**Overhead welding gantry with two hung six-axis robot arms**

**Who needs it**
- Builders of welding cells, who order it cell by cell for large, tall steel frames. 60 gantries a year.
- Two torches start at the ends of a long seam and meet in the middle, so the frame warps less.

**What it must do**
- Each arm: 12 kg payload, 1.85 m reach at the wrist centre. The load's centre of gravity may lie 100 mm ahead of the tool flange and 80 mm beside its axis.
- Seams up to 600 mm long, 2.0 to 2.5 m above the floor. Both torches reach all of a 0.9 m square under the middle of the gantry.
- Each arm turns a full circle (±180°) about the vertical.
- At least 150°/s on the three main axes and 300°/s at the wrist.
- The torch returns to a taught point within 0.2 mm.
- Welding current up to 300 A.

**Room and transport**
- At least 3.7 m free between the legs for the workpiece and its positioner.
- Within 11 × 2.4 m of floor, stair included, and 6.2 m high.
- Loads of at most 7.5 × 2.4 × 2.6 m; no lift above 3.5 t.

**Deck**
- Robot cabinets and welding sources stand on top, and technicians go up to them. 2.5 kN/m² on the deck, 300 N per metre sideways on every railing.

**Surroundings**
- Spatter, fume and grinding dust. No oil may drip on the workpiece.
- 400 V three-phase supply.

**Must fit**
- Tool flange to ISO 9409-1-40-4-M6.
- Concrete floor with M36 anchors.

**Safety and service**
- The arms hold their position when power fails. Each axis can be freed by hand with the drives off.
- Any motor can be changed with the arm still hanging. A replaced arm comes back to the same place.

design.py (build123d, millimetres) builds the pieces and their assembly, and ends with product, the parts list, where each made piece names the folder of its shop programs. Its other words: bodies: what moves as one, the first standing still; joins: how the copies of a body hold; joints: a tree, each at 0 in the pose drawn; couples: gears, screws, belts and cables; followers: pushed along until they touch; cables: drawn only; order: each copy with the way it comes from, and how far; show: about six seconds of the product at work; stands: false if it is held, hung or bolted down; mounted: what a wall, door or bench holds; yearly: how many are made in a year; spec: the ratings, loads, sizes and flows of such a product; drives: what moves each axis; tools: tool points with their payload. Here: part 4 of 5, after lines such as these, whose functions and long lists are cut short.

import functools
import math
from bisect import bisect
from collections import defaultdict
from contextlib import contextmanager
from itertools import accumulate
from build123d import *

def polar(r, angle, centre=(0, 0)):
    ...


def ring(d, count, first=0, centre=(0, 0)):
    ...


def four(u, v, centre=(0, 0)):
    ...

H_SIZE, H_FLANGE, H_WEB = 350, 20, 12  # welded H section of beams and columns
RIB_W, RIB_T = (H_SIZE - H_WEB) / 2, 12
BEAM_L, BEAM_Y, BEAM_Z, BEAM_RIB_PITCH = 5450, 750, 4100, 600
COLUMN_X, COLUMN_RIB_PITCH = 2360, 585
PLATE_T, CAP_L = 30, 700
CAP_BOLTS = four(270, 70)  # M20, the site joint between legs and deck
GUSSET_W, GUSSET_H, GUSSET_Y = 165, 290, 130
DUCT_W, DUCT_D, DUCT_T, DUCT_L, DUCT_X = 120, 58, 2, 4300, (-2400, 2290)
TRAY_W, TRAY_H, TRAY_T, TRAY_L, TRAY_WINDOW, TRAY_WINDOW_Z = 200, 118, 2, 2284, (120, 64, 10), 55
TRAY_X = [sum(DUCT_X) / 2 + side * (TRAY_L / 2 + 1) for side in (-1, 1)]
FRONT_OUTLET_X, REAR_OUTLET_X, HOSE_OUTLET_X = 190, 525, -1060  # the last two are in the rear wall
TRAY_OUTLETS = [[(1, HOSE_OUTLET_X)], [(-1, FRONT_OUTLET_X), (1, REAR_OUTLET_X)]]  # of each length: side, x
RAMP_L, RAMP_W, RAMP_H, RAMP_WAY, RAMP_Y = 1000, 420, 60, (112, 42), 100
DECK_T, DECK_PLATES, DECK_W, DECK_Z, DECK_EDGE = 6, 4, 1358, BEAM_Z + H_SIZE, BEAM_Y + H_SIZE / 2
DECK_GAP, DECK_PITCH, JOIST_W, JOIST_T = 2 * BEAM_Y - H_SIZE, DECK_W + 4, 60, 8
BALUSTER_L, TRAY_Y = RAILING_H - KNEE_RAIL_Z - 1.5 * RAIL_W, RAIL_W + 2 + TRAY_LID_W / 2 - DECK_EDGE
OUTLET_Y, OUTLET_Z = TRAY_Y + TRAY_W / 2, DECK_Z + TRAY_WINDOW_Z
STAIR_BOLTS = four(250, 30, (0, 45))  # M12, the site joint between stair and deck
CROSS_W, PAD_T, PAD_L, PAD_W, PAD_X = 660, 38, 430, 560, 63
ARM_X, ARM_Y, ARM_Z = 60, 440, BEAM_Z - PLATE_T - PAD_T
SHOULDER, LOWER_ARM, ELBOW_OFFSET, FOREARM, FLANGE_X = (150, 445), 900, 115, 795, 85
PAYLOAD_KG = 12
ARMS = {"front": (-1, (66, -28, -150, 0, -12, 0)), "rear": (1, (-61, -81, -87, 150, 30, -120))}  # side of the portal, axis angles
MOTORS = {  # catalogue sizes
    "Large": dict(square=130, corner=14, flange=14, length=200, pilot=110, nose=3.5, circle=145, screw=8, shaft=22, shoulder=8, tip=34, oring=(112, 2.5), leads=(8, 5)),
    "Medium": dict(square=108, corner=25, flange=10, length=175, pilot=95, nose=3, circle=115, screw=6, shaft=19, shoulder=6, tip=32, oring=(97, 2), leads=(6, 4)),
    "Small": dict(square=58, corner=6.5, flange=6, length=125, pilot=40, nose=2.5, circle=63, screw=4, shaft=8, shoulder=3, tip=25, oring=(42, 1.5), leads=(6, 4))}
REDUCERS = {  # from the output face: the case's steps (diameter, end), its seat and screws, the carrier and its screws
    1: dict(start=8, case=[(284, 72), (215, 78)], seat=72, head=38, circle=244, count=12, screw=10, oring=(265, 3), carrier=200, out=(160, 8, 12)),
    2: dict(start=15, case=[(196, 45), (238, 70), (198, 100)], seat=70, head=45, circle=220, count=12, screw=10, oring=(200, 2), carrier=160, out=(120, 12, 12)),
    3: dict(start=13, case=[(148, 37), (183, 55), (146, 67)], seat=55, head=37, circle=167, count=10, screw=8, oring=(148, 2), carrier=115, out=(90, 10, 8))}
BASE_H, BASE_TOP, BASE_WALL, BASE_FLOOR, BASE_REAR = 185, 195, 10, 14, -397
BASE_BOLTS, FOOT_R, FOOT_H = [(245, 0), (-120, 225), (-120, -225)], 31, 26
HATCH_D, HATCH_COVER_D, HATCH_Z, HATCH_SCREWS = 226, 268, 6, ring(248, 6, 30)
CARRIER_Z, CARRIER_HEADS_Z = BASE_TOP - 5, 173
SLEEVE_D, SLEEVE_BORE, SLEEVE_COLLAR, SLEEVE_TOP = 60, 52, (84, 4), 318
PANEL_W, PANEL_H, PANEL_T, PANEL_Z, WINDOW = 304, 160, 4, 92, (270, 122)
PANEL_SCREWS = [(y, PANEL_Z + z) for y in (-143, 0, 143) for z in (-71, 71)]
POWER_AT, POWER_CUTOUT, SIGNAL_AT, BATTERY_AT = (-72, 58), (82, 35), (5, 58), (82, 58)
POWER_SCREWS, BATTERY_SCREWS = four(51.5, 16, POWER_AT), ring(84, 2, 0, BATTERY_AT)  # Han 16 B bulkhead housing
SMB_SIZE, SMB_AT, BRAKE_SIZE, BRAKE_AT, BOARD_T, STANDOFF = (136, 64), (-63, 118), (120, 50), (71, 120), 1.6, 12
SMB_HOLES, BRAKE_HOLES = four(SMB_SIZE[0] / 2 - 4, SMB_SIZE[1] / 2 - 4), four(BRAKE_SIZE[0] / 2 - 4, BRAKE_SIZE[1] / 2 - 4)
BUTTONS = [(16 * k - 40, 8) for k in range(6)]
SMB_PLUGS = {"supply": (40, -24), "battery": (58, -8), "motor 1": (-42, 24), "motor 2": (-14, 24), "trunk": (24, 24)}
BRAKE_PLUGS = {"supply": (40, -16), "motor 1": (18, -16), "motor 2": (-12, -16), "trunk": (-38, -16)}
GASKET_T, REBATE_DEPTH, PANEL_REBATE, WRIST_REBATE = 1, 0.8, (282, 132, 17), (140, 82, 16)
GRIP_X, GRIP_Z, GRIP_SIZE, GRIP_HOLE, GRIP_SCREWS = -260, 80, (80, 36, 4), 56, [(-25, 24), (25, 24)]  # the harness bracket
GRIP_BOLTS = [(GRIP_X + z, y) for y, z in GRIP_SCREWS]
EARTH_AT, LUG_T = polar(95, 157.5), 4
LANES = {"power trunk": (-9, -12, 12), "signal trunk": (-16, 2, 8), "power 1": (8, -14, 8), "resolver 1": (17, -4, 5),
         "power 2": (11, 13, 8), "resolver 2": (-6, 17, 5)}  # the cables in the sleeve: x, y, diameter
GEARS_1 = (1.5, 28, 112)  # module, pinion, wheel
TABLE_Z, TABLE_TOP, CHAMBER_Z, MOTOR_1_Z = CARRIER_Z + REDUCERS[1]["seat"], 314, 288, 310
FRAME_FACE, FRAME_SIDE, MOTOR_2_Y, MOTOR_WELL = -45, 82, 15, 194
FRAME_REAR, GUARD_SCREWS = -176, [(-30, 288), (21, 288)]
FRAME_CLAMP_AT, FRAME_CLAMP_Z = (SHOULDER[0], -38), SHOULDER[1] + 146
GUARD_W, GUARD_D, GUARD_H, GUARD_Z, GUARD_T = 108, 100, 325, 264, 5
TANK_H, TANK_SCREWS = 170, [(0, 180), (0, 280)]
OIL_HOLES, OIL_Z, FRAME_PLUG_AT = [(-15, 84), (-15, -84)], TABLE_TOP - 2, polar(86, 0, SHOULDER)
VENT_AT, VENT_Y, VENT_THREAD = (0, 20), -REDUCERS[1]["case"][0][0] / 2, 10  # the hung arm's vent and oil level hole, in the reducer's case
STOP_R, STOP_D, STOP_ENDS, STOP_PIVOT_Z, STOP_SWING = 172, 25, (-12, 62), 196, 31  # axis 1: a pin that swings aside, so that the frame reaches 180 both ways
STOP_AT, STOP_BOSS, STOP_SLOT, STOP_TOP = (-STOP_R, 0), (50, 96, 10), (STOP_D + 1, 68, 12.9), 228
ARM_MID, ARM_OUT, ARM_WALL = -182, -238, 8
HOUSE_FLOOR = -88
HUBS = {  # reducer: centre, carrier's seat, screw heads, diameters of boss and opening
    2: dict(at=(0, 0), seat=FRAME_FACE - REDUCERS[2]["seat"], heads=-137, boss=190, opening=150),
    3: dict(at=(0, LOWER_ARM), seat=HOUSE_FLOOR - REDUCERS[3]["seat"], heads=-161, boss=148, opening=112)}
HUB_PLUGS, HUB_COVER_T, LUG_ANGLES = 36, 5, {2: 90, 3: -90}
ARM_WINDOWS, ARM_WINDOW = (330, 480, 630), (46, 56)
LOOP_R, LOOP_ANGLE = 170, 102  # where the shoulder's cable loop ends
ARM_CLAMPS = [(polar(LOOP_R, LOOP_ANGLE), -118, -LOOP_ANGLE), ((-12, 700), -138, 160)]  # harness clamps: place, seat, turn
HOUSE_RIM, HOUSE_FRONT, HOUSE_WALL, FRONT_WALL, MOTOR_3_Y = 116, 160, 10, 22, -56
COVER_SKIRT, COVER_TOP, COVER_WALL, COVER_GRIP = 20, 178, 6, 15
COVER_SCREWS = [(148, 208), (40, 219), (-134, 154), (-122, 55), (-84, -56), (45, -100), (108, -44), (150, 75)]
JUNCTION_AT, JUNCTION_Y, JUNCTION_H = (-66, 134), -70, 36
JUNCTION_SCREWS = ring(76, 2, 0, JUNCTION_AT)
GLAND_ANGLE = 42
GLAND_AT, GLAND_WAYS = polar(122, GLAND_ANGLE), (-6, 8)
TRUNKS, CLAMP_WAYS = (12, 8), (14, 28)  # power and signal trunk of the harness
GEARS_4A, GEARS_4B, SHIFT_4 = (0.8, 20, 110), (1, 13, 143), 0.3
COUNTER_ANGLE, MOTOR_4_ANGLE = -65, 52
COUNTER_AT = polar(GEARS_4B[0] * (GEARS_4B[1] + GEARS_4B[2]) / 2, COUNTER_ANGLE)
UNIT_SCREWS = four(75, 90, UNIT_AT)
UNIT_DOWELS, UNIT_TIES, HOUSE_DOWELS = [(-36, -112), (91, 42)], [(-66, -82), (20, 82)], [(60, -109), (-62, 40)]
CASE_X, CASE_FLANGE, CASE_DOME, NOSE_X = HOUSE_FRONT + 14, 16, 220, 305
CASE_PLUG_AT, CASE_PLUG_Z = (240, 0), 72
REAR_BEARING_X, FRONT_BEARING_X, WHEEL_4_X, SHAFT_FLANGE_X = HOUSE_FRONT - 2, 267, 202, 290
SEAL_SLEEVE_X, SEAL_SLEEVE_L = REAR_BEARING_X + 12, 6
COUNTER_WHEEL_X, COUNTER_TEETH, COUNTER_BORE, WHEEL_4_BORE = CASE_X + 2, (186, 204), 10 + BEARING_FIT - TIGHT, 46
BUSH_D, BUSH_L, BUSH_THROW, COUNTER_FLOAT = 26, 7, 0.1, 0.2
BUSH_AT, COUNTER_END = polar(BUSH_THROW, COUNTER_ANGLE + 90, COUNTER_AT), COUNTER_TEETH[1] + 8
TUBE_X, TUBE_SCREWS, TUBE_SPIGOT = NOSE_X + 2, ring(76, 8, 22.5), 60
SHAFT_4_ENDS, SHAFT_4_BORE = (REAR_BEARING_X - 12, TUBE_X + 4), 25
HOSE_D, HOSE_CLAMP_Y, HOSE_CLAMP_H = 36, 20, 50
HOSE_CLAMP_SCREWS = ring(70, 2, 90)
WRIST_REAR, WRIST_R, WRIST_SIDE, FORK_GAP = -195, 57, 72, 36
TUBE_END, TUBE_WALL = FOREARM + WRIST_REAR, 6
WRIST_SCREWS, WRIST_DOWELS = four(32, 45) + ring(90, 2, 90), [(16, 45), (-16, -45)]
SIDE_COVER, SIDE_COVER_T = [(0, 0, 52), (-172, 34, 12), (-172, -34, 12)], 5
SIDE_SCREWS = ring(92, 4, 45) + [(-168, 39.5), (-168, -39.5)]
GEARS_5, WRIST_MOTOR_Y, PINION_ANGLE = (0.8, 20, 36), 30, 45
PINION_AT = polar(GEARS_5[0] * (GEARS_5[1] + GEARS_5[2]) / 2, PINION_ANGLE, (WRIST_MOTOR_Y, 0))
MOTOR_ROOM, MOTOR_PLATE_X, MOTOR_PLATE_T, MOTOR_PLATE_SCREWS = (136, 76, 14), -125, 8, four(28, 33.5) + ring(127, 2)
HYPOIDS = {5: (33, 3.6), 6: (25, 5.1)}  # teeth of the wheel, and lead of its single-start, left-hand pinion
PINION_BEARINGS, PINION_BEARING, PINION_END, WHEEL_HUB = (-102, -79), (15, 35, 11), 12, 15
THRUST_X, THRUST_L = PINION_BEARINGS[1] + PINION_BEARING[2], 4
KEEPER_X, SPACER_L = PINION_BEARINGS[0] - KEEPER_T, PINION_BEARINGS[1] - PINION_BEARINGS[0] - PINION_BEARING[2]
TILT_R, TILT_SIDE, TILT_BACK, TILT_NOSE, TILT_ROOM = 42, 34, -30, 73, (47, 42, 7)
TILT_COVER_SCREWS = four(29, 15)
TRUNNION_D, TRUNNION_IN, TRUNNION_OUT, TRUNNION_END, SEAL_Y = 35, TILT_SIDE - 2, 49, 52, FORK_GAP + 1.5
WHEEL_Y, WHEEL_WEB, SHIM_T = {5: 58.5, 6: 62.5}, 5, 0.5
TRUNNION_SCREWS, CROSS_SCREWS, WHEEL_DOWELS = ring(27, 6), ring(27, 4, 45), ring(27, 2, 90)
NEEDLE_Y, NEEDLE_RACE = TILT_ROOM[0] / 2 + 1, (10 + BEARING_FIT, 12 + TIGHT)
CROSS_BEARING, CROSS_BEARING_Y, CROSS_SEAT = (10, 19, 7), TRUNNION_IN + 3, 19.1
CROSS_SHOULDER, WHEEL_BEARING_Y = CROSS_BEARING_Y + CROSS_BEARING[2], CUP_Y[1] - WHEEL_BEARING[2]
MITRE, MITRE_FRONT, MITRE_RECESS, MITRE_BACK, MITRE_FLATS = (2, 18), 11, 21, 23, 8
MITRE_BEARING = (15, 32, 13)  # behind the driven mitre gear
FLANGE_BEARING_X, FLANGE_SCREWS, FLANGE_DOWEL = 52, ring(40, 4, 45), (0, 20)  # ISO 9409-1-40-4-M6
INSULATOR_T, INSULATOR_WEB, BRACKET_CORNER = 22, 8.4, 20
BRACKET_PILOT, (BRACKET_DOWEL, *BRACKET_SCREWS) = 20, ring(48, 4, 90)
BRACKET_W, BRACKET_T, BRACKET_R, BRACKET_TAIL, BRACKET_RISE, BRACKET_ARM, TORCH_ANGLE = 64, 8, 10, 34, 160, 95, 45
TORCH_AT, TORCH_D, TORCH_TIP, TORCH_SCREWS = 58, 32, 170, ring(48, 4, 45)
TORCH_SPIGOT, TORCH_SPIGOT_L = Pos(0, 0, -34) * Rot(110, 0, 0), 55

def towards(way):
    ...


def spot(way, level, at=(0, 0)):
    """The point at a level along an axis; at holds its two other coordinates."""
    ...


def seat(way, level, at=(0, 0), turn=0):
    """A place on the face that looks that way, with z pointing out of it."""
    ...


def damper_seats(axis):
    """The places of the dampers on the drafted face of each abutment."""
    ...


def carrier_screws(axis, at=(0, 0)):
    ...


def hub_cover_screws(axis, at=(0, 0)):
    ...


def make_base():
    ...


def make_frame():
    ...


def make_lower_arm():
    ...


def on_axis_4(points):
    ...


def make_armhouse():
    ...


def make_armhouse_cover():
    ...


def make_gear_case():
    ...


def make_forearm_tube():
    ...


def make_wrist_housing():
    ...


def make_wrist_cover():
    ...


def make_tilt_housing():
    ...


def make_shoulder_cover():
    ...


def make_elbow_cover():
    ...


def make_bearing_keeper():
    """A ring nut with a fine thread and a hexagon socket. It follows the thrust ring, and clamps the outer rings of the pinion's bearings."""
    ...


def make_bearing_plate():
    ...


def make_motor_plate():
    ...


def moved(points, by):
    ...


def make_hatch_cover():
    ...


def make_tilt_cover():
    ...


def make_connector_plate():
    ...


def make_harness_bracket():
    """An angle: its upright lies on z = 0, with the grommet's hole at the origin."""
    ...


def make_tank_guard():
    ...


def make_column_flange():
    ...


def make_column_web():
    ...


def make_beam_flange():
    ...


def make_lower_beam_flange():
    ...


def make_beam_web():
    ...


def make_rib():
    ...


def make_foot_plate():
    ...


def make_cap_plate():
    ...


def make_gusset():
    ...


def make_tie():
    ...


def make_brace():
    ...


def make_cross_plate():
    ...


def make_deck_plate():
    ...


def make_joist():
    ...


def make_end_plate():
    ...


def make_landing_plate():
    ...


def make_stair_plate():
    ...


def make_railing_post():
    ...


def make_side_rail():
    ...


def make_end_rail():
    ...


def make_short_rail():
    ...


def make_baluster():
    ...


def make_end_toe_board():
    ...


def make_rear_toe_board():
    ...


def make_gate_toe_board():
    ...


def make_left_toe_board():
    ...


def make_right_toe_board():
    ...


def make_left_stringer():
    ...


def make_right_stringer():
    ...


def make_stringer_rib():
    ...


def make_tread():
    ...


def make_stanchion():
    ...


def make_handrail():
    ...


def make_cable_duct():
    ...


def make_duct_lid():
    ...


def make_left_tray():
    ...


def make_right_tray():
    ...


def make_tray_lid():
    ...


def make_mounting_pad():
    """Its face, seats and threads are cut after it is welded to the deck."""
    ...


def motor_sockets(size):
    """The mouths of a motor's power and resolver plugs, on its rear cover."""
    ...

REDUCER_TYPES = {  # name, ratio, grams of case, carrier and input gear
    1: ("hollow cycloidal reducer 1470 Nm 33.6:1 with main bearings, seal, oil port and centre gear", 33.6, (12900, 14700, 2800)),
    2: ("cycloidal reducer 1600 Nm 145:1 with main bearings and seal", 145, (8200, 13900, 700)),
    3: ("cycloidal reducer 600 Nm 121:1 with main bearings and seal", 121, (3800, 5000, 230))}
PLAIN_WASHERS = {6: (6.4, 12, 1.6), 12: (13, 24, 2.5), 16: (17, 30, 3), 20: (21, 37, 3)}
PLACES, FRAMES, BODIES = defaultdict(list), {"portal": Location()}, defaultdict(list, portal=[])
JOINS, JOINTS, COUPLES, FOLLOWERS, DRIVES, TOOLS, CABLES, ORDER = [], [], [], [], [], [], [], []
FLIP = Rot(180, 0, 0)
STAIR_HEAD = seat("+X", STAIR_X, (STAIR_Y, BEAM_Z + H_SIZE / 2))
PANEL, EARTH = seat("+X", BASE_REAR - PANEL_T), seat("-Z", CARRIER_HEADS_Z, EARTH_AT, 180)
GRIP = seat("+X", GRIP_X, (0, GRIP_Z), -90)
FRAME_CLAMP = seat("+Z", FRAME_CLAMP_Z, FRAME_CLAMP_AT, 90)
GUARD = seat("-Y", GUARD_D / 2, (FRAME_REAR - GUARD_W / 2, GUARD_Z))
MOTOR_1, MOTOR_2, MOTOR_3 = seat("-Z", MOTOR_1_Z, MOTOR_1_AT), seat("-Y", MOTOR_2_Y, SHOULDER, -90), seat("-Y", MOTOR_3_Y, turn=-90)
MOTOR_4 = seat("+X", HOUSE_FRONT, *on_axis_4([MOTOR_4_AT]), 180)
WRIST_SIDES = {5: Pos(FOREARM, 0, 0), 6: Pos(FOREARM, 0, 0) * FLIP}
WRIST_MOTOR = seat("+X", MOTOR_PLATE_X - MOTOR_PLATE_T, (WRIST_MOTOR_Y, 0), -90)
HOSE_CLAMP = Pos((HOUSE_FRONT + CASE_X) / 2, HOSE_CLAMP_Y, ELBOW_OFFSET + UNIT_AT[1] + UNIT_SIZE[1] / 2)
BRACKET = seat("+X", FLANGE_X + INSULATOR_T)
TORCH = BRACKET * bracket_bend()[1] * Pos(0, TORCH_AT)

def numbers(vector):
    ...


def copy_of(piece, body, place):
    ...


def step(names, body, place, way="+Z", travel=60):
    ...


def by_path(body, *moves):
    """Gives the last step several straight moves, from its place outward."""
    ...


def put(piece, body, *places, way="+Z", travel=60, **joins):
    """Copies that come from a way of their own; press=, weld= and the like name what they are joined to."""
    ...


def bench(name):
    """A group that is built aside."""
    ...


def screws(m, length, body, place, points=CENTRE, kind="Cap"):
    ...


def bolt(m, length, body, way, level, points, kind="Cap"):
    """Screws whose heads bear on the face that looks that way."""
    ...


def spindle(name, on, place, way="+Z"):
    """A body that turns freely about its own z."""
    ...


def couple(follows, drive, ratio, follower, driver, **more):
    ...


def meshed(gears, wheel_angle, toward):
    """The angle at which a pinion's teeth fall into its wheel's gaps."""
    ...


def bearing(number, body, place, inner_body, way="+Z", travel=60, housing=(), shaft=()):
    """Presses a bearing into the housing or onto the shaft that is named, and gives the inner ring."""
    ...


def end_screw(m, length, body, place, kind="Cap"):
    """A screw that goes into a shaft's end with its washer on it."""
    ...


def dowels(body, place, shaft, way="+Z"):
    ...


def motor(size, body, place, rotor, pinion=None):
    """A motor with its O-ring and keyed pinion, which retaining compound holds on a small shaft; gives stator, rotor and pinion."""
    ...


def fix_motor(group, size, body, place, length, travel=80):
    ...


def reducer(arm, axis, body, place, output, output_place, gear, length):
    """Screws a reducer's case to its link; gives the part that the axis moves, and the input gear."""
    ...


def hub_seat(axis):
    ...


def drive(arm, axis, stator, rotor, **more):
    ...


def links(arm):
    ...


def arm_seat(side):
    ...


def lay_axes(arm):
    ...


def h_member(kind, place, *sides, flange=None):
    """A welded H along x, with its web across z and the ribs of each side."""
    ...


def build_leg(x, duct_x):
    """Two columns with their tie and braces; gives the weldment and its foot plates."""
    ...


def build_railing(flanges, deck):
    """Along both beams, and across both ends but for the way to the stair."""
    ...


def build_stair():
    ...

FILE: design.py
def build_deck():
    """Both beams, with the joists and plates between them, the pads of the arms, the trays and the railing; gives the trays and the upper plates."""
    lower, upper = {}, {}
    ribs = [k * BEAM_RIB_PITCH for k in range(-4, 5)]
    for y in (-BEAM_Y, BEAM_Y):
        with bench(f"beam {len(lower) + 1}") as beam:
            lower[y], _, upper[y] = h_member("Beam", Pos(0, y, BEAM_Z + H_SIZE / 2) * seat("-Y", 0), ribs, ribs, flange="Lower beam flange")
            for way, side in (("+Y", 1), ("-Y", -1)):
                nuts = [Pos(x + u, y + v, BEAM_Z + H_FLANGE) for x in (-COLUMN_X, COLUMN_X) for u, v in CAP_BOLTS if v * side > 0]
                put("Nut M20", "portal", *nuts, way=way, travel=RIB_W, weld=lower[y])
        step(beam, "portal", Location())
    bottoms, tops, last = sum(lower.values(), []), sum(upper.values(), []), BEAM_L / 2 - JOIST_W
    for z, level, turn, way, flanges, bays in ((BEAM_Z, DECK_T, 0, "-Z", bottoms, 1), (DECK_Z - DECK_T, 0, 180, "+Z", tops, 2)):
        lines = [max(-last, min(last, (k / bays - DECK_PLATES / 2) * DECK_PITCH)) for k in range(bays * DECK_PLATES + 1)]
        joists = put("Joist", "portal", *(seat("-Y", 0, (x, z + level), turn) * Pos(-JOIST_W / 2, 0) for x in lines), way="-Y", travel=100, weld=flanges)
        deck = put("Deck plate", "portal", *(Pos((k - (DECK_PLATES - 1) / 2) * DECK_PITCH, 0, z) for k in range(DECK_PLATES)), way=way)
        JOINS.extend([plate, joist, "weld"] for k, plate in enumerate(deck) for joist in joists[bays * k:bays * (k + 1) + 1])
    put("Landing plate", "portal", seat("+X", -BEAM_L / 2 - RIB_T, (0, BEAM_Z + H_SIZE / 2)), way="-Z", weld=bottoms + tops)
    put("End plate", "portal", seat("+X", BEAM_L / 2, (0, BEAM_Z + H_SIZE / 2)), weld=bottoms + tops)
    cross = put("Cross plate", "portal", Pos(ARM_X, 0, BEAM_Z - PLATE_T), way="-Z", weld=bottoms)
    put("Mounting pad", "portal", *(arm_seat(side) for side in (-1, 1)), weld=cross)
    trays = [put(piece, "portal", tray_seat(x), travel=200, weld=tops[:1]) for piece, x in zip(("Left tray", "Right tray"), TRAY_X)]
    build_railing(upper, deck[:1])
    return trays, deck


def tray_seat(x):
    return Pos(x - TRAY_L / 2, TRAY_Y, DECK_Z) * Rot(0, 0, -90)


def hex_bolts(m, length, place, points):
    put(f"Washer M{m}", "portal", *(place * Pos(*at) for at in points))
    screws(m, length, "portal", place * Pos(0, 0, PLAIN_WASHERS[m][2]), points, "Hex")


def build_portal():
    """Two legs, the deck and the stair are welded and painted apart; each goes on a lorry, and they are bolted together on site."""
    legs = [build_leg(x, duct_x) for x, duct_x in zip((-COLUMN_X, COLUMN_X), DUCT_X)]
    with bench("deck") as platform:
        trays, deck = build_deck()
    with bench("stair") as stair:
        build_stair()
    for leg, _ in legs:
        step(leg, "portal", Location())
    step(platform, "portal", Location(), travel=H_SIZE + 150)
    for corner in four(COLUMN_X, BEAM_Y):
        hex_bolts(20, 80, seat("-Z", BEAM_Z - PLATE_T, corner), CAP_BOLTS)
        by_path("portal", (0, 0, -GUSSET_H - 100), (0, math.copysign(H_SIZE, corner[1]), 0))
    step(stair, "portal", Location(), "-X")
    hex_bolts(12, 30, STAIR_HEAD * Rot(0, 180, 0), STAIR_BOLTS)
    for length, middle, outlets in zip(trays, TRAY_X, TRAY_OUTLETS):
        for side, x in outlets:
            put("Edge guard", "portal", seat("+Y" if side > 0 else "-Y", TRAY_Y + side * TRAY_W / 2, (x, DECK_Z + TRAY_WINDOW_Z)), snap=length)
        put("Tray lid", "portal", tray_seat(middle) * Pos(0, 0, TRAY_H + TRAY_T) * Rot(0, 180, 0), way="-Z", travel=25, rests=length)
    put("Cable ramp", "portal", Pos(REAR_OUTLET_X, RAMP_Y, DECK_Z), rests=deck[2:3])
    return [foot for _, feet in legs for foot in feet]

def build_panel(arm):
    base, plate = links(arm)[0], PANEL
    inside = plate * Pos(0, 0, PANEL_T)
    with bench(f"{arm} connector plate") as group:
        sheet = put("Connector plate", base, plate)
        put("Standoff", base, *(plate * Pos(*at) for at in moved(SMB_HOLES, SMB_AT) + moved(BRAKE_HOLES, BRAKE_AT)))
        put("Button cap", base, *(plate * Pos(*at) for at in moved(BUTTONS, BRAKE_AT)), way="-Z", snap=sheet)
        outward = Rot(0, 180, 0)
        put("Power connector", base, plate * Pos(*POWER_AT) * outward)
        screws(4, 8, base, plate * Pos(0, 0, -4) * outward, [(-y, z) for y, z in POWER_SCREWS])
        put("Signal connector", base, plate * Pos(*SIGNAL_AT) * outward)
        put("Panel nut", base, inside * Pos(*SIGNAL_AT))
        put("Battery", base, inside * Pos(*BATTERY_AT))
        screws(4, 8, base, inside * Pos(0, 0, LUG_T), BATTERY_SCREWS)
        put("Measurement board", base, plate * Pos(*SMB_AT, STANDOFF))
        put("Brake release board", base, plate * Pos(*BRAKE_AT, STANDOFF + BOARD_T) * outward, way="-Z")
        screws(3, 6, base, plate * Pos(0, 0, STANDOFF + BOARD_T), moved(SMB_HOLES, SMB_AT) + moved(BRAKE_HOLES, BRAKE_AT))
    return group


def build_frame(arm):
    """The turning frame with the drives of axes 1 and 2; gives it, and the screw whose head strikes the stop pin."""
    base, frame, lower_arm = links(arm)[:3]
    first, second = MOTOR_1, MOTOR_2
    centre = spindle(f"{arm} centre gear", frame, Pos(0, 0, CARRIER_Z))
    rotor_1 = spindle(f"{arm} rotor 1", frame, first * Rot(0, 0, -meshed(GEARS_1, 0, 180)), "-Z")
    rotor_2 = spindle(f"{arm} rotor 2", frame, seat("-Y", MOTOR_2_Y, SHOULDER), "-Z")
    with bench(f"{arm} motor 1") as motor_1:
        stator, shaft, pinion = motor("Large", frame, first, rotor_1, "Axis 1 pinion")
        end = Pos(0, 0, MOTORS["Large"]["tip"] + 0.5)
        put("Large washer M8", rotor_1, end)
        screws(8, 16, rotor_1, end * Pos(0, 0, 2), kind="Button")
        drive(arm, 1, stator, shaft)
    with bench(f"{arm} motor 2") as motor_2:
        stator, shaft, _ = motor("Large", frame, second, rotor_2)
        drive(arm, 2, stator, shaft)
    with bench(frame) as group:
        casting = put("Frame", frame)
        put(f"Lip seal {SLEEVE_D}", frame, seat("-Z", CHAMBER_Z + 8), press=casting)
        case, wheel = reducer(arm, 1, frame, Pos(0, 0, CARRIER_Z), base, Pos(0, 0, CARRIER_Z), centre, 50)
        couple(centre, f"{arm} axis 1", REDUCER_TYPES[1][1], wheel, case, unit=True)
        couple(rotor_1, centre, -GEARS_1[2] / GEARS_1[1], pinion, wheel)
        fix_motor(motor_1, "Large", frame, first, 25, 330)
        put("Hose nipple", frame, seat("+Z", OIL_Z, OIL_HOLES[0]))
        put("Oil plug", frame, seat("+Z", OIL_Z, OIL_HOLES[1]))
        put("Oil plug", frame, Pos(0, 0, CARRIER_Z) * seat("-Y", VENT_Y + 0.5, VENT_AT))
        put("Oil plug", frame, seat("+Y", MOTOR_2_Y, FRAME_PLUG_AT), travel=90)
        carrier, gear = reducer(arm, 2, frame, seat("+Y", HUBS[2]["seat"], SHOULDER), lower_arm, hub_seat(2), rotor_2, 40)
        couple(rotor_2, f"{arm} axis 2", REDUCER_TYPES[2][1], gear, carrier, unit=True)
        fix_motor(motor_2, "Large", frame, second, 25, 180)
        for places in damper_seats(2):
            put("Damper", frame, *places, travel=20)
        striker = bolt(16, 30, frame, "-Z", TABLE_Z, [(STOP_R, 0)])
        put("Harness clamp", frame, FRAME_CLAMP)
        screws(6, 30, frame, FRAME_CLAMP * Pos(0, 0, 21), kind="Button")
    return group, striker


def fit_stop_pin(arm, casting, striker):
    """It hangs on its pivot until the frame's striker lays it against an end of its slot."""
    base, place = links(arm)[0], Pos(*STOP_AT, STOP_PIVOT_Z)
    body = spindle(f"{arm} stop pin", base, place, "+X")
    JOINTS[-1].update(range=[-STOP_SWING, STOP_SWING], holds_by="load")
    pin = put("Stop pin", body)
    put("Dowel 10", base, place * seat("+X", -22.5), way="-Z", press=casting)
    FOLLOWERS.append({"joint": body, "between": pin + striker, "pushed": True})


def build_tilt(arm, cross):
    tilt, flange = links(arm)[5:]
    with bench(flange) as output:
        shaft = put("Tool flange", flange, seat("+X", 0))
        bearing("6005", tilt, seat("+X", FLANGE_BEARING_X), flange, "-Z", shaft=shaft)
        put("Shim 15", flange, seat("+X", MITRE_BACK + MITRE_BEARING[2]), way="-Z")
    with bench(tilt) as group:
        housing = put("Tilt housing", tilt)
        put("Lip seal 50", tilt, seat("-X", TILT_NOSE), way="-Z", press=housing)
        put("Needle bearing", tilt, seat("-Y", -NEEDLE_Y), press=housing)
        step(output, flange, Location(), "+X", 70)
        bearing("3002", tilt, seat("+X", MITRE_BACK), flange, "-Z", 70, shaft=shaft)
        driven = put("Mitre gear", flange, seat("+X", 0), way="-Z", glue=shaft)  # retaining compound takes up the flats' play
        step(*end_screw(4, 10, flange, seat("-X", MITRE_FRONT), "Button"))
        driving = [copy_of("Mitre gear", cross, Location())]
        step(driving, tilt, Location(), "-X")
        put("Needle race", cross, Pos(0, 0, MITRE_RECESS))  # it holds the gear on its axis and in mesh; turning the flange then clocks the flats
        put("Tilt cover", tilt, seat("-X", TILT_BACK))  # on flange sealant
        bolt(4, 8, tilt, "-X", TILT_BACK - 2, TILT_COVER_SCREWS, "Button")
    couple(cross, f"{arm} axis 6", -1, driving, driven)
    TOOLS.append({"on": shaft[0], "at": numbers((FRAMES[flange] * Pos(FLANGE_X, 0, 0)).position), "payload_kg": PAYLOAD_KG})
    return group, driving


def fit_pinion(arm, axis, angle):
    """Slides a hypoid pinion with its bearings into the wrist housing; gives its body, the pinion and its spur wheel."""
    forearm, line, rear = links(arm)[4], WRIST_SIDES[axis] * seat("+X", 0, PINION_AT), PINION_BEARINGS[0]
    shaft = spindle(f"{arm} pinion shaft {axis}", forearm, line * Rot(0, 0, angle))
    put("Thrust ring", forearm, line * Pos(0, 0, THRUST_X), way="-Z", travel=150)
    with bench(shaft) as cartridge:
        pinion = put(f"Axis {axis} hypoid pinion", shaft)
        bearing("7202", forearm, line * Pos(0, 0, PINION_BEARINGS[1]), shaft, "-Z", shaft=pinion)
        put("Inner spacer", shaft, Pos(0, 0, rear + PINION_BEARING[2]), way="-Z")
        put("Outer spacer", forearm, line * Pos(0, 0, rear + PINION_BEARING[2]), way="-Z")
        bearing("7202", forearm, line * Pos(0, 0, rear), shaft, "-Z", shaft=pinion)
        put("Key 4", shaft, seat("+X", PINION_END / 2 - 2.5, (0, rear - WHEEL_HUB / 2)))
    step(cartridge, forearm, line, "-Z", 180)
    put("Bearing keeper", forearm, line * Pos(0, 0, KEEPER_X), way="-Z", travel=110)
    wheel = put("Wrist wheel", shaft, Pos(0, 0, rear), way="-Z", travel=110)
    step(*end_screw(5, 12, shaft, seat("-Z", rear - WHEEL_HUB)), travel=110)
    return shaft, pinion, wheel


def fit_wheel(axis, body, place, runs_on=None):
    """A hypoid wheel on its shim. One that runs on another body comes with its bearing pressed in."""
    put("Flange shim", body, place * Pos(0, 0, WHEEL_Y[axis] - SHIM_T))
    with bench(f"{body} wheel") as group:
        wheel = put(f"Axis {axis} hypoid wheel", body, place * Pos(0, 0, WHEEL_Y[axis]))
        if runs_on:
            bearing("6809", body, place * Pos(0, 0, WHEEL_BEARING_Y), runs_on, "-Z", housing=wheel)
    step(group, body, place)
    screws(4, {5: 40, 6: 10}[axis], body, place * Pos(0, 0, WHEEL_Y[axis] + WHEEL_WEB), TRUNNION_SCREWS)
    return wheel


def build_wrist(arm):
    forearm, tilt = links(arm)[4:6]
    centre, sides = Pos(FOREARM, 0, 0), WRIST_SIDES
    tilted, rolled = ARMS[arm][1][4], 180 / MITRE[1] - ARMS[arm][1][5]
    cross = spindle(f"{arm} cross shaft", tilt, seat("-Y", 0, turn=rolled))
    angles = {5: HYPOIDS[5][0] * tilted, 6: HYPOIDS[6][0] * (rolled - tilted)}
    (tilt_group, mitre), shafts, pinions, wheels = build_tilt(arm, cross), {}, {}, {}
    with bench(f"{arm} wrist") as group:
        housing = put("Wrist housing", forearm, centre)
        for axis, side in sides.items():
            shafts[axis], pinions[axis], wheels[axis] = fit_pinion(arm, axis, angles[axis])
            put(f"Lip seal {TRUNNION_D}", forearm, side * seat("+Y", SEAL_Y), press=housing)
        step(tilt_group, forearm, centre, "+X", 130)
        with bench(f"{arm} trunnion") as hollow:
            trunnion = put("Hollow trunnion", tilt, seat("-Y", 0))
            bearing("6807", forearm, centre * seat("-Y", 7 - TRUNNION_OUT), tilt, "-Z", shaft=trunnion)
            bearing("3800", tilt, seat("-Y", -CROSS_BEARING_Y), cross, "-Z")
            put("Trunnion spacer", tilt, seat("-Y", -TRUNNION_IN), way="-Z", press=trunnion)
        step(hollow, tilt, seat("-Y", 0))  # both trunnions go in with sealant round their pilots
        bolt(4, 30, tilt, "-Y", -TRUNNION_END, CROSS_SCREWS)
        dowels(cross, Pos(0, 0, WHEEL_Y[6]), put("Cross shaft", cross, glue=mitre))
        step(*end_screw(4, 10, cross, seat("-Z", MITRE_FRONT), "Button"), travel=95)
        # Tilting axis 5 also rolls this wheel, so motor 6 adds 45 turns for each turn of axis 5; the couple leaves that out
        couple(shafts[6], cross, HYPOIDS[6][0], pinions[6], fit_wheel(6, cross, Location(), tilt))
        put("Flange shim", tilt, seat("+Y", TRUNNION_IN - SHIM_T))
        with bench(f"{arm} driven trunnion") as driven:
            trunnion = put("Driven trunnion", tilt, seat("+Y", 0))
            bearing("3807", forearm, centre * seat("+Y", TRUNNION_OUT - 7), tilt, "-Z", shaft=trunnion)
            dowels(tilt, seat("+Y", TRUNNION_IN), trunnion, "-Z")
            dowels(tilt, seat("+Y", WHEEL_Y[5]), trunnion)
        step(driven, tilt, seat("+Y", 0))
        couple(shafts[5], f"{arm} axis 5", HYPOIDS[5][0], pinions[5], fit_wheel(5, tilt, seat("+Y", 0)))
        with bench(f"{arm} wrist motors") as motors:
            put("Motor plate", forearm, centre)
            for axis, side in sides.items():
                place = side * WRIST_MOTOR
                rotor = spindle(f"{arm} rotor {axis}", forearm, place * Rot(0, 0, 90 + meshed(GEARS_5, angles[axis], PINION_ANGLE + 180)))
                with bench(f"{arm} motor {axis}") as unit:
                    stator, shaft, pinion = motor("Small", forearm, place, rotor, "Motor pinion")
                fix_motor(unit, "Small", forearm, place, 12, 40)
                couple(rotor, shafts[axis], -GEARS_5[2] / GEARS_5[1], pinion, wheels[axis])
                drive(arm, axis, stator, shaft, **({"with": f"{arm} axis 5"} if axis == 6 else {}))
        step(motors, forearm, centre, "-X", 110)  # on flange sealant, so that the wrist comes off with its oil
        screws(4, 16, forearm, centre * seat("-X", MOTOR_PLATE_X - MOTOR_PLATE_T), MOTOR_PLATE_SCREWS)
        for side in sides.values():  # the covers go on with flange sealant
            cover = side * seat("+Y", WRIST_SIDE)
            put("Wrist cover", forearm, cover)
            screws(4, 10, forearm, cover * Pos(0, 0, SIDE_COVER_T - 1), SIDE_SCREWS, "Button")
            put("Oil plug", forearm, cover * Pos(0, 0, 12))
    return group


def build_tube_unit(arm):
    """Axis 4 with its gears and motor, the forearm and the wrist."""
    house, forearm = links(arm)[3:5]
    line, wrist = Pos(0, 0, ELBOW_OFFSET), build_wrist(arm)
    counter_angle = meshed(GEARS_4B, ARMS[arm][1][3], COUNTER_ANGLE)
    beside, eccentric, place = line * seat("+X", 0, COUNTER_AT), line * seat("+X", 0, BUSH_AT, COUNTER_ANGLE + 90), MOTOR_4
    counter = spindle(f"{arm} countershaft", house, beside * Rot(0, 0, counter_angle))
    rotor = spindle(f"{arm} rotor 4", house, place * Rot(0, 0, 180 + meshed(GEARS_4A, counter_angle, MOTOR_4_ANGLE)))
    with bench(forearm) as tube:
        shaft = put("Axis 4 shaft", forearm, seat("+X", 0))
        for way, end in zip(("-X", "+X"), SHAFT_4_ENDS):
            put("Cable bush", forearm, seat(way, end), press=shaft)
        casting = put("Forearm tube", forearm, way="+X")  # on flange sealant
        bolt(6, 30, forearm, "-X", SHAFT_FLANGE_X, TUBE_SCREWS)
        put("Key 8", forearm, seat("+X", 0) * seat("+X", 19, (0, WHEEL_4_X - 14)))
    with bench(counter) as gears:
        pinion = put("Countershaft", counter)
        put("Key 3", counter, seat("+X", 3.2, (0, (COUNTER_WHEEL_X + COUNTER_TEETH[0]) / 2)))
        counter_wheel = put("Counter wheel", counter, way="-Z", press=pinion)
        put("Shim 10", counter, Pos(0, 0, CASE_X), way="-Z")
        bearing("6900", house, beside * Pos(0, 0, CASE_X - 6), counter, "-Z", shaft=pinion)
    with bench(f"{arm} motor 4") as unit:
        stator, motor_shaft, motor_pinion = motor("Small", house, place, rotor, "Motor pinion")
    with bench(f"{arm} tube unit") as group:
        case = put("Gear case", house, line)
        put("Oil plug", house, line * seat("+Z", CASE_PLUG_Z - 1.5, CASE_PLUG_AT))
        rings = bearing("71911", house, line * seat("+X", FRONT_BEARING_X), forearm, housing=case)
        put("Lip seal 90", house, line * seat("-X", NOSE_X), way="-Z", press=case)
        step(tube, house, line, "+X", 170)
        put("Eccentric bush", house, eccentric * Pos(0, 0, COUNTER_END) * FLIP, travel=80, glue=case)
        JOINS.append([*bearing("6900", house, beside * Pos(0, 0, COUNTER_END - 6), counter, "-Z", 80), *pinion, "glue"])
        put("Shim 10", counter, Pos(0, 0, COUNTER_TEETH[1]), way="-Z")
        wheel = put("Axis 4 wheel", forearm, seat("+X", 0), way="-Z", press=shaft)
        put("Seal sleeve", forearm, seat("+X", SEAL_SLEEVE_X), way="-Z", glue=shaft)  # retaining compound seals its bore
        step(gears, house, line, "-X", 80)
        put("Dowel 6", house, *(line * seat("+X", CASE_X - 5, at) for at in UNIT_DOWELS), way="-Z", press=case)
        with bench(f"{arm} bearing plate") as rear:
            plate = put("Bearing plate", house, line)
            put("Eccentric bush", house, eccentric * Pos(0, 0, CASE_X - 6 - COUNTER_FLOAT), glue=plate)
            put("Dowel 6", house, *(line * seat("+X", HOUSE_FRONT - 7, at) for at in HOUSE_DOWELS), way="-Z", press=plate)
            put("Lip seal 50", house, line * seat("+X", SEAL_SLEEVE_X + 0.3), press=plate)
        step(rear, house, line, "-X")  # on flange sealant
        bolt(6, 20, house, "-X", HOUSE_FRONT + 7, on_axis_4(UNIT_TIES))
        rings += bearing("71909", house, line * seat("+X", REAR_BEARING_X), forearm, "-Z", housing=plate)
        put("Lock nut", forearm, seat("-X", REAR_BEARING_X))
        fix_motor(unit, "Small", house, place, 12)
        put("Dowel 4", forearm, *(seat("+X", TUBE_END - 5.5, at) for at in WRIST_DOWELS), press=casting)
        put("Wrist gasket", forearm, seat("+X", TUBE_END + (REBATE_DEPTH - GASKET_T) / 2))
        step(wrist, forearm, Location(), "+X", 80)
        for way in ("+Z", "-Z"):
            bolt(5, 20, forearm, "-X", TUBE_END - 8, [(y, z) for y, z in WRIST_SCREWS if z * towards(way).Z > 0])
            by_path(forearm, (-21, 0, 0), towards(way) * 40)
    JOINS.extend([name, *shaft, "press"] for name in rings)
    couple(counter, f"{arm} axis 4", -GEARS_4B[2] / GEARS_4B[1], pinion, wheel)
    couple(rotor, counter, -GEARS_4A[2] / GEARS_4A[1], motor_pinion, counter_wheel)
    drive(arm, 4, stator, motor_shaft)
    return group


def build_upper_arm(arm):
    lower_arm, house = links(arm)[2:4]
    place, unit = MOTOR_3, build_tube_unit(arm)
    rotor = spindle(f"{arm} rotor 3", house, seat("-Y", MOTOR_3_Y), "-Z")
    with bench(f"{arm} motor 3") as motor_3:
        stator, shaft, _ = motor("Medium", house, place, rotor)
        drive(arm, 3, stator, shaft)
    with bench(f"{arm} upper arm") as group:
        casting = put("Armhouse", house)
        case, gear = reducer(arm, 3, house, seat("+Y", HUBS[3]["seat"]), lower_arm, hub_seat(3), rotor, 35)
        couple(rotor, f"{arm} axis 3", -REDUCER_TYPES[3][1], gear, case, unit=True)
        fix_motor(motor_3, "Medium", house, place, 20, 220)
        for places in damper_seats(3):
            put("Damper", house, *places, travel=20)
        put("Grommet", house, seat("-Y", HOUSE_FLOOR, GLAND_AT), snap=casting)
        put("Harness junction", house, seat("+Y", JUNCTION_Y, JUNCTION_AT), travel=210)
        bolt(5, 12, house, "+Y", JUNCTION_Y + LUG_T, JUNCTION_SCREWS)
        step(unit, house, Location(), "+X", 150)
        bolt(10, 50, house, "+X", CASE_X + CASE_FLANGE, on_axis_4(UNIT_SCREWS))
        put("Hose clamp", house, HOSE_CLAMP)
        screws(6, 16, house, HOSE_CLAMP * Pos(0, 0, 6), HOSE_CLAMP_SCREWS)
    return group


def build_arm(arm):
    lay_axes(arm)
    base, frame, lower_arm, house, _, _, flange = links(arm)
    panel, (turret, striker), upper_arm = build_panel(arm), build_frame(arm), build_upper_arm(arm)
    with bench(f"{arm} tank") as tank:
        put("Tank guard", frame, GUARD)
        put("Expansion tank", frame, GUARD * Pos(0, 0, GUARD_T), travel=110)
        screws(6, 16, frame, GUARD * Rot(0, 180, 0), TANK_SCREWS, "Button")
    with bench(f"{arm} harness bracket") as grip:
        put("Harness grommet", base, GRIP, way="-Z", snap=put("Harness bracket", base, GRIP * Rot(0, 0, 90)))
    with bench(f"{arm} cable sleeve") as lined:
        tube = put("Cable sleeve", base, Pos(0, 0, CARRIER_Z))
        put("Sleeve liner", base, Pos(0, 0, CARRIER_Z - SLEEVE_COLLAR[1]), way="-Z", travel=140, press=tube)
    with bench(f"{arm} arm") as whole:
        casting = put("Base", base)
        fit_stop_pin(arm, casting, striker)
        step(grip, base, Location())
        by_path(base, (-GRIP_X - 20, 0, 0), (0, 0, -130))
        bolt(6, 12, base, "-Z", 7, GRIP_BOLTS)
        put("Earth lug", base, EARTH, travel=BASE_H)
        screws(6, 8, base, EARTH * Pos(0, 0, 1))
        step(lined, base, Location())
        JOINS.append([*tube, *casting, "glue"])  # retaining compound
        step(turret, base, Location(), "+Z", 140)
        bolt(12, 35, base, "-Z", CARRIER_HEADS_Z, carrier_screws(1))
        put("Lower arm", lower_arm, way="-Y", travel=110)
        for at, level, turn in ARM_CLAMPS:
            put("Harness clamp", lower_arm, seat("+Y", level, at, turn), travel=30)
            bolt(6, 30, lower_arm, "+Y", level + 21, [at], "Button")
        step(upper_arm, lower_arm, Location(), "+Y", 100)
        for (axis, hub), length, cover in zip(HUBS.items(), (40, 35), ("Shoulder cover", "Elbow cover")):
            bolt(REDUCERS[axis]["out"][2], length, lower_arm, "-Y", hub["heads"], carrier_screws(axis, hub["at"]))
            put("Oil plug", lower_arm, *(seat("-Y", hub["heads"] - 2, at) for at in ring(HUB_PLUGS, 2, 0, hub["at"])), travel=120)
            put(cover, lower_arm, seat("-Y", ARM_OUT, hub["at"]))
            bolt(5, 12, lower_arm, "-Y", ARM_OUT - HUB_COVER_T, hub_cover_screws(axis, hub["at"]), "Button")
        put("Armhouse cover", house, way="+Y")  # on flange sealant
        bolt(6, 25, house, "+Y", HOUSE_RIM + COVER_GRIP, COVER_SCREWS)
        put("Hatch cover", base, Pos(0, 0, HATCH_Z - 2), way="-Z")  # on flange sealant
        bolt(5, 10, base, "-Z", HATCH_Z - 2, HATCH_SCREWS, "Button")
        put("Connector gasket", base, seat("+X", BASE_REAR + (REBATE_DEPTH - GASKET_T) / 2), way="-Z")
        step(panel, base, Location(), "-X")
        bolt(6, 12, base, "-X", BASE_REAR - PANEL_T, PANEL_SCREWS, "Button")
        step(tank, frame, Location(), "-X", 230)
        bolt(8, 16, frame, "-X", FRAME_REAR - GUARD_T, GUARD_SCREWS)
        put("Guide sleeve", base, *(Pos(*at) for at in BASE_BOLTS[1:]), way="-Z")
    step(whole, base, Location(), "+Z", 30)
    for x, y in BASE_BOLTS:
        way_in = (0, 0, 65), (0, math.copysign(PAD_W, y), 0)
        put("Washer M16", base, seat("+Z", FOOT_H, (x, y)))
        by_path(base, *way_in)
        bolt(16, 60, base, "+Z", FOOT_H + 3, [(x, y)])
        by_path(base, *way_in)
    put("Dowel 6", flange, seat("+X", FLANGE_X - 8, FLANGE_DOWEL), press=[TOOLS[-1]["on"]])
    with bench(f"{arm} insulator") as insulator:
        disc = put("Insulator", flange, seat("+X", FLANGE_X))
        put("Insert M6", flange, *(BRACKET * Pos(*at, -12) for at in BRACKET_SCREWS))
        put("Dowel 6", flange, BRACKET * Pos(*BRACKET_DOWEL, -7), press=disc)
    step(insulator, flange, BRACKET)
    put("Washer M6", flange, *(seat("+X", FLANGE_X + INSULATOR_WEB, at) for at in FLANGE_SCREWS))
    bolt(6, 20, flange, "+X", FLANGE_X + INSULATOR_WEB + 1.6, FLANGE_SCREWS)
    put("Torch bracket", flange, BRACKET)
    screws(6, 20, flange, BRACKET * Pos(0, 0, BRACKET_T), BRACKET_SCREWS)
    put("Torch", flange, TORCH, way="-Z", travel=TORCH_TIP + 5)
    screws(6, 16, flange, TORCH * Pos(0, 0, BRACKET_T), TORCH_SCREWS)


# ================================================================ cables
def on(body, *stations, place=Location()):
    """Stations (point, way) of a cable on a body."""
    frame = FRAMES[body] * place
    name = "portal" if body.endswith("base") else body
    ways = [towards(way) if isinstance(way, str) else Vector(way).normalized() for _, way in stations]
    return [[name, numbers((frame * Pos(*at)).position), numbers((frame * Pos(way)).position - frame.position)] for (at, _), way in zip(stations, ways)]


def cable(d, *runs, finish="black rubber"):
    CABLES.append({"d": d, "finish": finish, "through": [station for run in runs for station in run]})


def wrap(centre, r, y, first, last):
    """Stations on an arc about an axis along y."""
    count, sign = math.ceil(abs(last - first) / 40), math.copysign(1, last - first)
    angles = [first + (last - first) * k / max(count, 1) for k in range(count + 1)]
    return [(spot("Y", y, polar(r, angle, centre)), spot("Y", 0, polar(sign, angle + 90))) for angle in angles]


def u_turn(start, end, way):
    """Stations of a bow that leaves one point along a way, and comes back against it to another."""
    start, end, out = Vector(start), Vector(end), towards(way) if isinstance(way, str) else Vector(way)
    level = max(start.dot(out), end.dot(out))
    a, b = (p + out * (level - p.dot(out)) for p in (start, end))
    stations = [(start, out), (a, out), ((a + b) / 2 + out * (b - a).length / 2, b - a), (b, -out), (end, -out)]
    keep = [True, (a - start).length > 3, True, (b - end).length > 3, True]
    return [station for station, kept in zip(stations, keep) if kept]


def board_plug(board, name):
    """The mouth of a plug on a board, as seen from the connector plate."""
    (x, y), (u, v), mirror = (SMB_AT, SMB_PLUGS[name], 1) if board == "measurement" else (BRAKE_AT, BRAKE_PLUGS[name], -1)
    return (x + mirror * u, y + v, STANDOFF + BOARD_T + 1)


def through_base(arm, start, lane):
    """From the connector plate to the far end of the sleeve. The grommet in the bracket is the last grip on the base: from there the cables
    lie in a slack bow and pass freely through the sleeve, so that axis 1 twists them over 0.75 m, up to the frame's clamp and plugs."""
    (base, frame), (x, y, _) = links(arm)[:2], LANES[lane]
    return (on(base, (start, "+Z"), place=PANEL) + on(base, ((x, y, -8), "+Z"), ((x, y, 12), "+Z"), place=GRIP)
            + on(frame, ((x, y, GRIP_Z + 50), "+Z"), ((x, y, SLEEVE_TOP + 3), "+Z")))


def wire_panel(arm):
    base, insert = links(arm)[0], 16
    for k, name in enumerate(BRAKE_PLUGS):
        start, end = (POWER_AT[0] + 22, POWER_AT[1] + 12 - 8 * k, insert), board_plug("brake", name)
        way, height = (Vector(end) - Vector(*start[:2], end[2])).normalized(), 38
        cable(5, on(base, (start, "+Z"), (Vector(*start[:2], height) + way * 22, way), (Vector(*end[:2], height) - way * 22, way), (end, "-Z"), place=PANEL))
    cable(5, on(base, *u_turn((*SIGNAL_AT, 14), board_plug("measurement", "supply"), "+Z"), place=PANEL))
    cable(3, on(base, ((POWER_AT[0] - 32, POWER_AT[1] - 10, insert), "+Z"), place=PANEL), on(base, ((GRIP_X, -GRIP_SIZE[0] / 2 - 20, GRIP_Z + 40), "+X")),
          on(base, ((60, 0, 65), "-X"), ((7.5, 0, 12), "-Z"), place=EARTH), finish="green plastic")
    for pole, finish in ((-1.25, "#c0281e plastic"), (1.25, "black plastic")):
        cable(1.6, on(base, *u_turn((*BATTERY_AT, PANEL_T + 22), board_plug("measurement", "battery"), "+Z"), place=PANEL * Pos(pole, 0)), finish=finish)


def wire_frame(arm):
    """The leads of motors 1 and 2, and the oil hose."""
    frame, large = links(arm)[1], MOTORS["Large"]
    for k, (kind, d) in enumerate(zip(("power", "resolver"), large["leads"])):
        starts = [(POWER_AT[0] + u, POWER_AT[1] + 8, 16) for u in (-22, 8)] if kind == "power" else [board_plug("measurement", f"motor {axis}") for axis in (1, 2)]
        first, second = ((place * Pos(*motor_sockets("Large")[k])).position for place in (MOTOR_1, MOTOR_2))
        beside = (-33, 12 + 14 * k)
        cable(d, through_base(arm, starts[0], f"{kind} 1"), on(frame, ((*beside, SHOULDER[1] - 10), "+Z"), *u_turn((*beside, first.Z), first, "+Z")))
        x, y, _ = LANES[f"{kind} 2"]
        cable(d, through_base(arm, starts[1], f"{kind} 2"),
              on(frame, ((x - 6, y + 30, SLEEVE_TOP + 45 + 20 * k), (0, 2, 1)), *u_turn((second.X - 100, second.Y - 20, second.Z), second, "+Y")))
    (x, y), spigot = OIL_HOLES[0], (GUARD * Pos(0, (TANK_SCREWS[0][1] + TANK_SCREWS[1][1] - TANK_H) / 2 - 16, GUARD_T + 40)).position
    cable(10, on(frame, ((x, y, OIL_Z + 20), "+Z"), ((x - 38, y, OIL_Z + 58), "-X"), ((spigot.X + 70, y, OIL_Z + 30), (-3, 0, -1)),
                 *u_turn((spigot.X, y, GUARD_Z - 6), spigot, "-Z")))


def wire_trunks(arm):
    """Power and signals for axes 3 to 6. A rolling loop at the shoulder and one at the elbow give the slack."""
    frame, lower_arm, house = links(arm)[1:4]
    _, shoulder, elbow = ARMS[arm][1][:3]
    starts = [(POWER_AT[0] - 8, POWER_AT[1] - 6, 16), board_plug("measurement", "trunk")]
    for k, (lane, d, start, way) in enumerate(zip(("power trunk", "signal trunk"), TRUNKS, starts, CLAMP_WAYS)):
        low, high = (seat("+Y", level, at, turn) for at, level, turn in ARM_CLAMPS)
        hug, r, level = (SHOULDER, FRAME_CLAMP_Z + 11 - SHOULDER[1], FRAME_CLAMP_AT[1] + way), LOOP_R + way, ARM_CLAMPS[0][1] + 11
        bow, bight = 20 - shoulder * r / (r + hug[1]), GLAND_ANGLE - 30 + elbow / 3  # each rolls on with its axis, and keeps both legs to the ends of the range
        out, back = wrap(*hug, 82, bow), wrap(SHOULDER, r, level, bow, LOOP_ANGLE - 12 - shoulder)
        upward = wrap(polar(LOOP_R + 56, LOOP_ANGLE + 2), 56 - way, level, 240, 120)
        gland = (GLAND_AT[0], GLAND_AT[1] + GLAND_WAYS[k])
        inner = wrap((0, 0), 83 + 12 * k, -130, 215 + elbow, bight)
        outer = wrap((0, 0), 163 - 12 * k, -130, bight, GLAND_ANGLE - 45)
        inlet = (JUNCTION_AT[0] + 31, JUNCTION_Y + 24, JUNCTION_AT[1] + 18 * k - 9)
        cable(d, through_base(arm, start, lane), on(frame, *wrap(*hug, 185, 105)),
              on(frame, ((way, 7, 11), "-Y"), ((way, -7, 11), "-Y"), place=FRAME_CLAMP),
              on(frame, *out[:-1], *u_turn(out[-1][0], back[0][0], out[-1][1]), *back[1:]),
              on(lower_arm, ((way, 7, 11), "-Y"), ((way, -7, 11), "-Y"), place=low),
              on(lower_arm, *upward, ((16 * k - 26, level + 4, ARM_WINDOWS[0] - 48), (1.2, 0, 1)), ((16 * k - 6, -128, ARM_WINDOWS[0] - 2), (0, -1, 1.1)),
                 ((16 * k - 6, ARM_MID, 440), "+Z"), ((16 * k - 6, ARM_MID, 520), "+Z"), ((8 - 16 * k, -146, ARM_WINDOWS[2] - 4), (0, 1, 1.1))),
              on(lower_arm, ((way, -7, 11), "+Y"), ((way, 7, 11), "+Y"), place=high),
              on(house, *inner[:-1], *u_turn(inner[-1][0], outer[0][0], inner[-1][1]), *outer[1:],
                 (spot("Y", -130, polar(40, GLAND_ANGLE - 70, gland)), spot("Y", 0, polar(1, GLAND_ANGLE + 110))),
                 (spot("Y", HOUSE_FLOOR, gland), "+Y"), (spot("Y", HOUSE_FLOOR + 14, gland), "+Y"),
                 ((gland[0] - 42, HOUSE_FLOOR + 56, gland[1] + 18), (-2, 0, 1)), (inlet, "-X")))


def wire_upper_arm(arm):
    """From the junction to motors 3 to 6. The wrist's leads are torsion cable, gripped only at their plugs, 0.6 m apart."""
    house, forearm = links(arm)[3:5]
    for k, d in enumerate(MOTORS["Small"]["leads"]):
        outlets = {axis: ((JUNCTION_AT[0] + u, JUNCTION_Y + JUNCTION_H, JUNCTION_AT[1] + v + 8 * k), "+Y")
                   for axis, u, v in ((3, -24, -16), (4, -24, 8), (5, 0, -16), (6, 20, 2))}
        third = (MOTOR_3 * Pos(*motor_sockets("Medium")[k])).position
        cable(d, on(house, outlets[3], *u_turn((third.X - 42, third.Y - 15, third.Z), third, "+Y")))
        fourth = (MOTOR_4 * Pos(*motor_sockets("Small")[k])).position
        cable(d, on(house, outlets[4], (fourth, "+X")))
        for axis, side in WRIST_SIDES.items():
            y, z = (4.5 if axis == 5 else -4.5), 9 * k - 4.5
            plug = (side * WRIST_MOTOR * Pos(*motor_sockets("Small")[k])).position
            cable(d, on(house, outlets[axis], ((JUNCTION_AT[0] + 70, y, ELBOW_OFFSET + z), "+X")),
                  on(forearm, ((TUBE_X + 130, y, z), "+X"), (plug, "+X")))


def from_tray(x, d, side):
    """Stations from the tray's floor out through a window in its front or rear wall."""
    return [((x - 140, TRAY_Y - side * 40, DECK_Z + TRAY_T + d / 2), "+X"), ((x, TRAY_Y + side * TRAY_W / 2, OUTLET_Z), (0, side, 0))]


def over_deck(x, d):
    """Stations from the tray under the ramp to the ramp's rear end."""
    return from_tray(x, d, 1) + [((x, RAMP_Y + end * RAMP_L / 2, DECK_Z + d / 2 + 1), "+Y") for end in (-1, 1)]

# Each torch hose: as it hangs from the tray, then as it comes to its guide on the armhouse, and its bight before the torch.
HOSES = {"front": (from_tray(HOSE_OUTLET_X, HOSE_D, 1)
                   + [((HOSE_OUTLET_X, OUTLET_Y + 115, OUTLET_Z + 115), "+Z"), ((HOSE_OUTLET_X + 15, OUTLET_Y, OUTLET_Z + 230), "-Y"), ((-970, -885, 4700), (1, -2, -0.5)),
                      ((-830, -1005, 4500), (1, 0, -1.3)), ((-550, -975, 4355), "+X"), ((-190, -975, 4450), (2, 0, 1)), ((120, -975, 4660), "+X"),
                      ((250, -975, 4530), "-Z"), ((270, -975, 3980), "-Z"), ((335, -915, 3450), "-Z")],
                   [((-185, 325, 150), (1, -0.9, -0.2)), ((0, 100, 250), (1, -1, 0.25))], ((520, 10, 190), "+X")),
         "rear": (over_deck(REAR_OUTLET_X + 30, HOSE_D)
                  + [((555, 865, 4490), "+Y"), ((555, 985, 4370), "-Z"), ((535, 985, 3430), "-Z"), ((340, 985, 3235), "-X"), ((0, 985, 3480), (-1, 0, 0.8))],
                  [((-275, -90, 240), (1, 0.75, 0.4))], ((600, -90, 270), "+X"))}


def wire_outside(arm):
    """The floor cables from the deck, and the torch hose with wire, current and gas."""
    base, house, flange = (links(arm)[k] for k in (0, 3, 6))
    side = ARMS[arm][0]
    for d, lane, at in ((18, -10, (POWER_AT[0] + 15, POWER_AT[1] - 42, -52)), (9, -40, (SIGNAL_AT[0], SIGNAL_AT[1] - 34, -48))):
        x = lane + (REAR_OUTLET_X if side > 0 else FRONT_OUTLET_X + 20)
        run = over_deck(x, d) if side > 0 else from_tray(x, d, side)
        edge = [((x, DECK_EDGE - 25, DECK_Z + 35), "+Y")] * (side > 0) + [((x, side * (DECK_EDGE + 40), DECK_Z - 30), "-Z")]
        cable(d, on("portal", *run, *edge), on(base, ((at[0], -72, -108), (0, 1, 0.75)), (at, "+Y"), place=PANEL), finish="grey rubber")
    hanging, coming, bight = HOSES[arm]
    cable(HOSE_D, on("portal", *hanging), on(house, *coming), on(house, ((-12, 0, HOSE_CLAMP_H), "+X"), ((12, 0, HOSE_CLAMP_H), "+X"), place=HOSE_CLAMP),
          on(house, bight), on(flange, ((0, 0, TORCH_SPIGOT_L), "-Z"), place=TORCH * TORCH_SPIGOT))


def wire_arm(arm):
    for wire in (wire_panel, wire_frame, wire_trunks, wire_upper_arm, wire_outside):
        wire(arm)


def lay_gas_hose():
    """The shielding gas comes up beside the right duct, and goes into the tray's open end."""
    x, y, end = DUCT_X[1] + DUCT_W / 2 + 12, -DECK_EDGE - 20, TRAY_X[1] + TRAY_L / 2
    cable(12, on("portal", ((x, y, PLATE_T), "+Z"), ((x, y, BEAM_Z), "+Z"), ((x, y, DECK_Z + 30), "+Z"), ((x - 20, y + 80, DECK_Z + 95), (-1, 3, 0)),
                 ((end - 60, TRAY_Y, DECK_Z + TRAY_T + 6), "-X")), finish="#a8323c plastic")


FEET = build_portal()
lay_gas_hose()
for each in ARMS:
    build_arm(each)
    wire_arm(each)


# Both arms come down on a seam 600 long, weld it toward the middle, lift off, show their nozzles for cleaning and park.
WELD_CYCLE = [((58, -18, -148, -53, 43, 54), 1), ((58, -20, -134, -65, 37, 70), 0.5), ((76, -12, -145, -54, 24, 49), 1), ((98, -11, -146, -13, 13, -2), 1),
              ((98, -9, -159, -5, 24, -11), 0.5), ((35, -45, -110, 0, 110, 0), 1.2)]  # the front arm's angles, seconds
MIRRORED = {"front": (1, 1, 1, 1, 1, 1), "rear": (-1, 1, 1, -1, 1, -1)}
SHOW = [{"move": {f"{arm} axis {k + 1}": MIRRORED[arm][k] * angles[k] - ARMS[arm][1][k] for arm in ARMS for k in range(6)}, "seconds": seconds}
        for angles, seconds in WELD_CYCLE]
SHOW.append({"move": dict.fromkeys(SHOW[0]["move"], 0), "seconds": 1.2})

# The oil of axis 1 swells from the gear chamber through the nipple into the hose of the expansion tank.
FLOWS = [{"of": "oil", "bar": 0.3, "bore": 4, **{end: numbers((FRAMES[f"{arm} frame"] * Pos(*OIL_HOLES[0], z)).position)
                                               for end, z in (("in", CHAMBER_Z + 4), ("out", OIL_Z + 18))}} for arm in ARMS]


def copies(name, piece):
    return [place * piece for place in PLACES[name]]


if __name__ == "__main__":
    assembly = Compound(children=[
        *copies("Column flange", make_column_flange()),  # Column flange
        *copies("Column web", make_column_web()),  # Column web
        *copies("Beam flange", make_beam_flange()),  # Beam flange
        *copies("Lower beam flange", make_lower_beam_flange()),  # Lower beam flange
        *copies("Beam web", make_beam_web()),  # Beam web
        *copies("Rib", make_rib()),  # Rib
        *copies("Foot plate", make_foot_plate()),  # Foot plate
        *copies("Cap plate", make_cap_plate()),  # Cap plate
        *copies("Gusset", make_gusset()),  # Gusset
        *copies("Tie", make_tie()),  # Tie
        *copies("Brace", make_brace()),  # Brace
        *copies("Cross plate", make_cross_plate()),  # Cross plate
        *copies("Joist", make_joist()),  # Joist
        *copies("Deck plate", make_deck_plate()),  # Deck plate
        *copies("End plate", make_end_plate()),  # End plate
        *copies("Landing plate", make_landing_plate()),  # Landing plate
        *copies("Mounting pad", make_mounting_pad()),  # Mounting pad
        *copies("Stair plate", make_stair_plate()),  # Stair plate
        *copies("Left stringer", make_left_stringer()),  # Left stringer
        *copies("Right stringer", make_right_stringer()),  # Right stringer
        *copies("Stringer rib", make_stringer_rib()),  # Stringer rib
        *copies("Tread", make_tread()),  # Tread
        *copies("Stanchion", make_stanchion()),  # Stanchion
        *copies("Handrail", make_handrail()),  # Handrail
        *copies("Railing post", make_railing_post()),  # Railing post
        *copies("Side rail", make_side_rail()),  # Side rail
        *copies("End rail", make_end_rail()),  # End rail
        *copies("Short rail", make_short_rail()),  # Short rail
        *copies("Baluster", make_baluster()),  # Baluster
        *copies("End toe board", make_end_toe_board()),  # End toe board
        *copies("Rear toe board", make_rear_toe_board()),  # Rear toe board
        *copies("Gate toe board", make_gate_toe_board()),  # Gate toe board
        *copies("Left toe board", make_left_toe_board()),  # Left toe board
        *copies("Right toe board", make_right_toe_board()),  # Right toe board
        *copies("Cable duct", make_cable_duct()),  # Cable duct
        *copies("Duct lid", make_duct_lid()),  # Duct lid
        *copies("Left tray", make_left_tray()),  # Left tray
        *copies("Right tray", make_right_tray()),  # Right tray
        *copies("Tray lid", make_tray_lid()),  # Tray lid
        *copies("Base", make_base()),  # Base
        *copies("Frame", make_frame()),  # Frame
        *copies("Lower arm", make_lower_arm()),  # Lower arm
        *copies("Gear case", make_gear_case()),  # Gear case
        *copies("Tilt housing", make_tilt_housing()),  # Tilt housing
        *copies("Armhouse", make_armhouse()),  # Armhouse
        *copies("Armhouse cover", make_armhouse_cover()),  # Armhouse cover
        *copies("Forearm tube", make_forearm_tube()),  # Forearm tube
        *copies("Wrist housing", make_wrist_housing()),  # Wrist housing
        *copies("Wrist cover", make_wrist_cover()),  # Wrist cover
        *copies("Shoulder cover", make_shoulder_cover()),  # Shoulder cover
        *copies("Elbow cover", make_elbow_cover()),  # Elbow cover
        *copies("Bearing plate", make_bearing_plate()),  # Bearing plate
        *copies("Motor plate", make_motor_plate()),  # Motor plate
        *copies("Hatch cover", make_hatch_cover()),  # Hatch cover
        *copies("Tilt cover", make_tilt_cover()),  # Tilt cover
        *copies("Tank guard", make_tank_guard()),  # Tank guard
        *copies("Bearing keeper", make_bearing_keeper()),  # Bearing keeper
        *copies("Connector plate", make_connector_plate()),  # Connector plate
        *copies("Harness bracket", make_harness_bracket()),  # Harness bracket
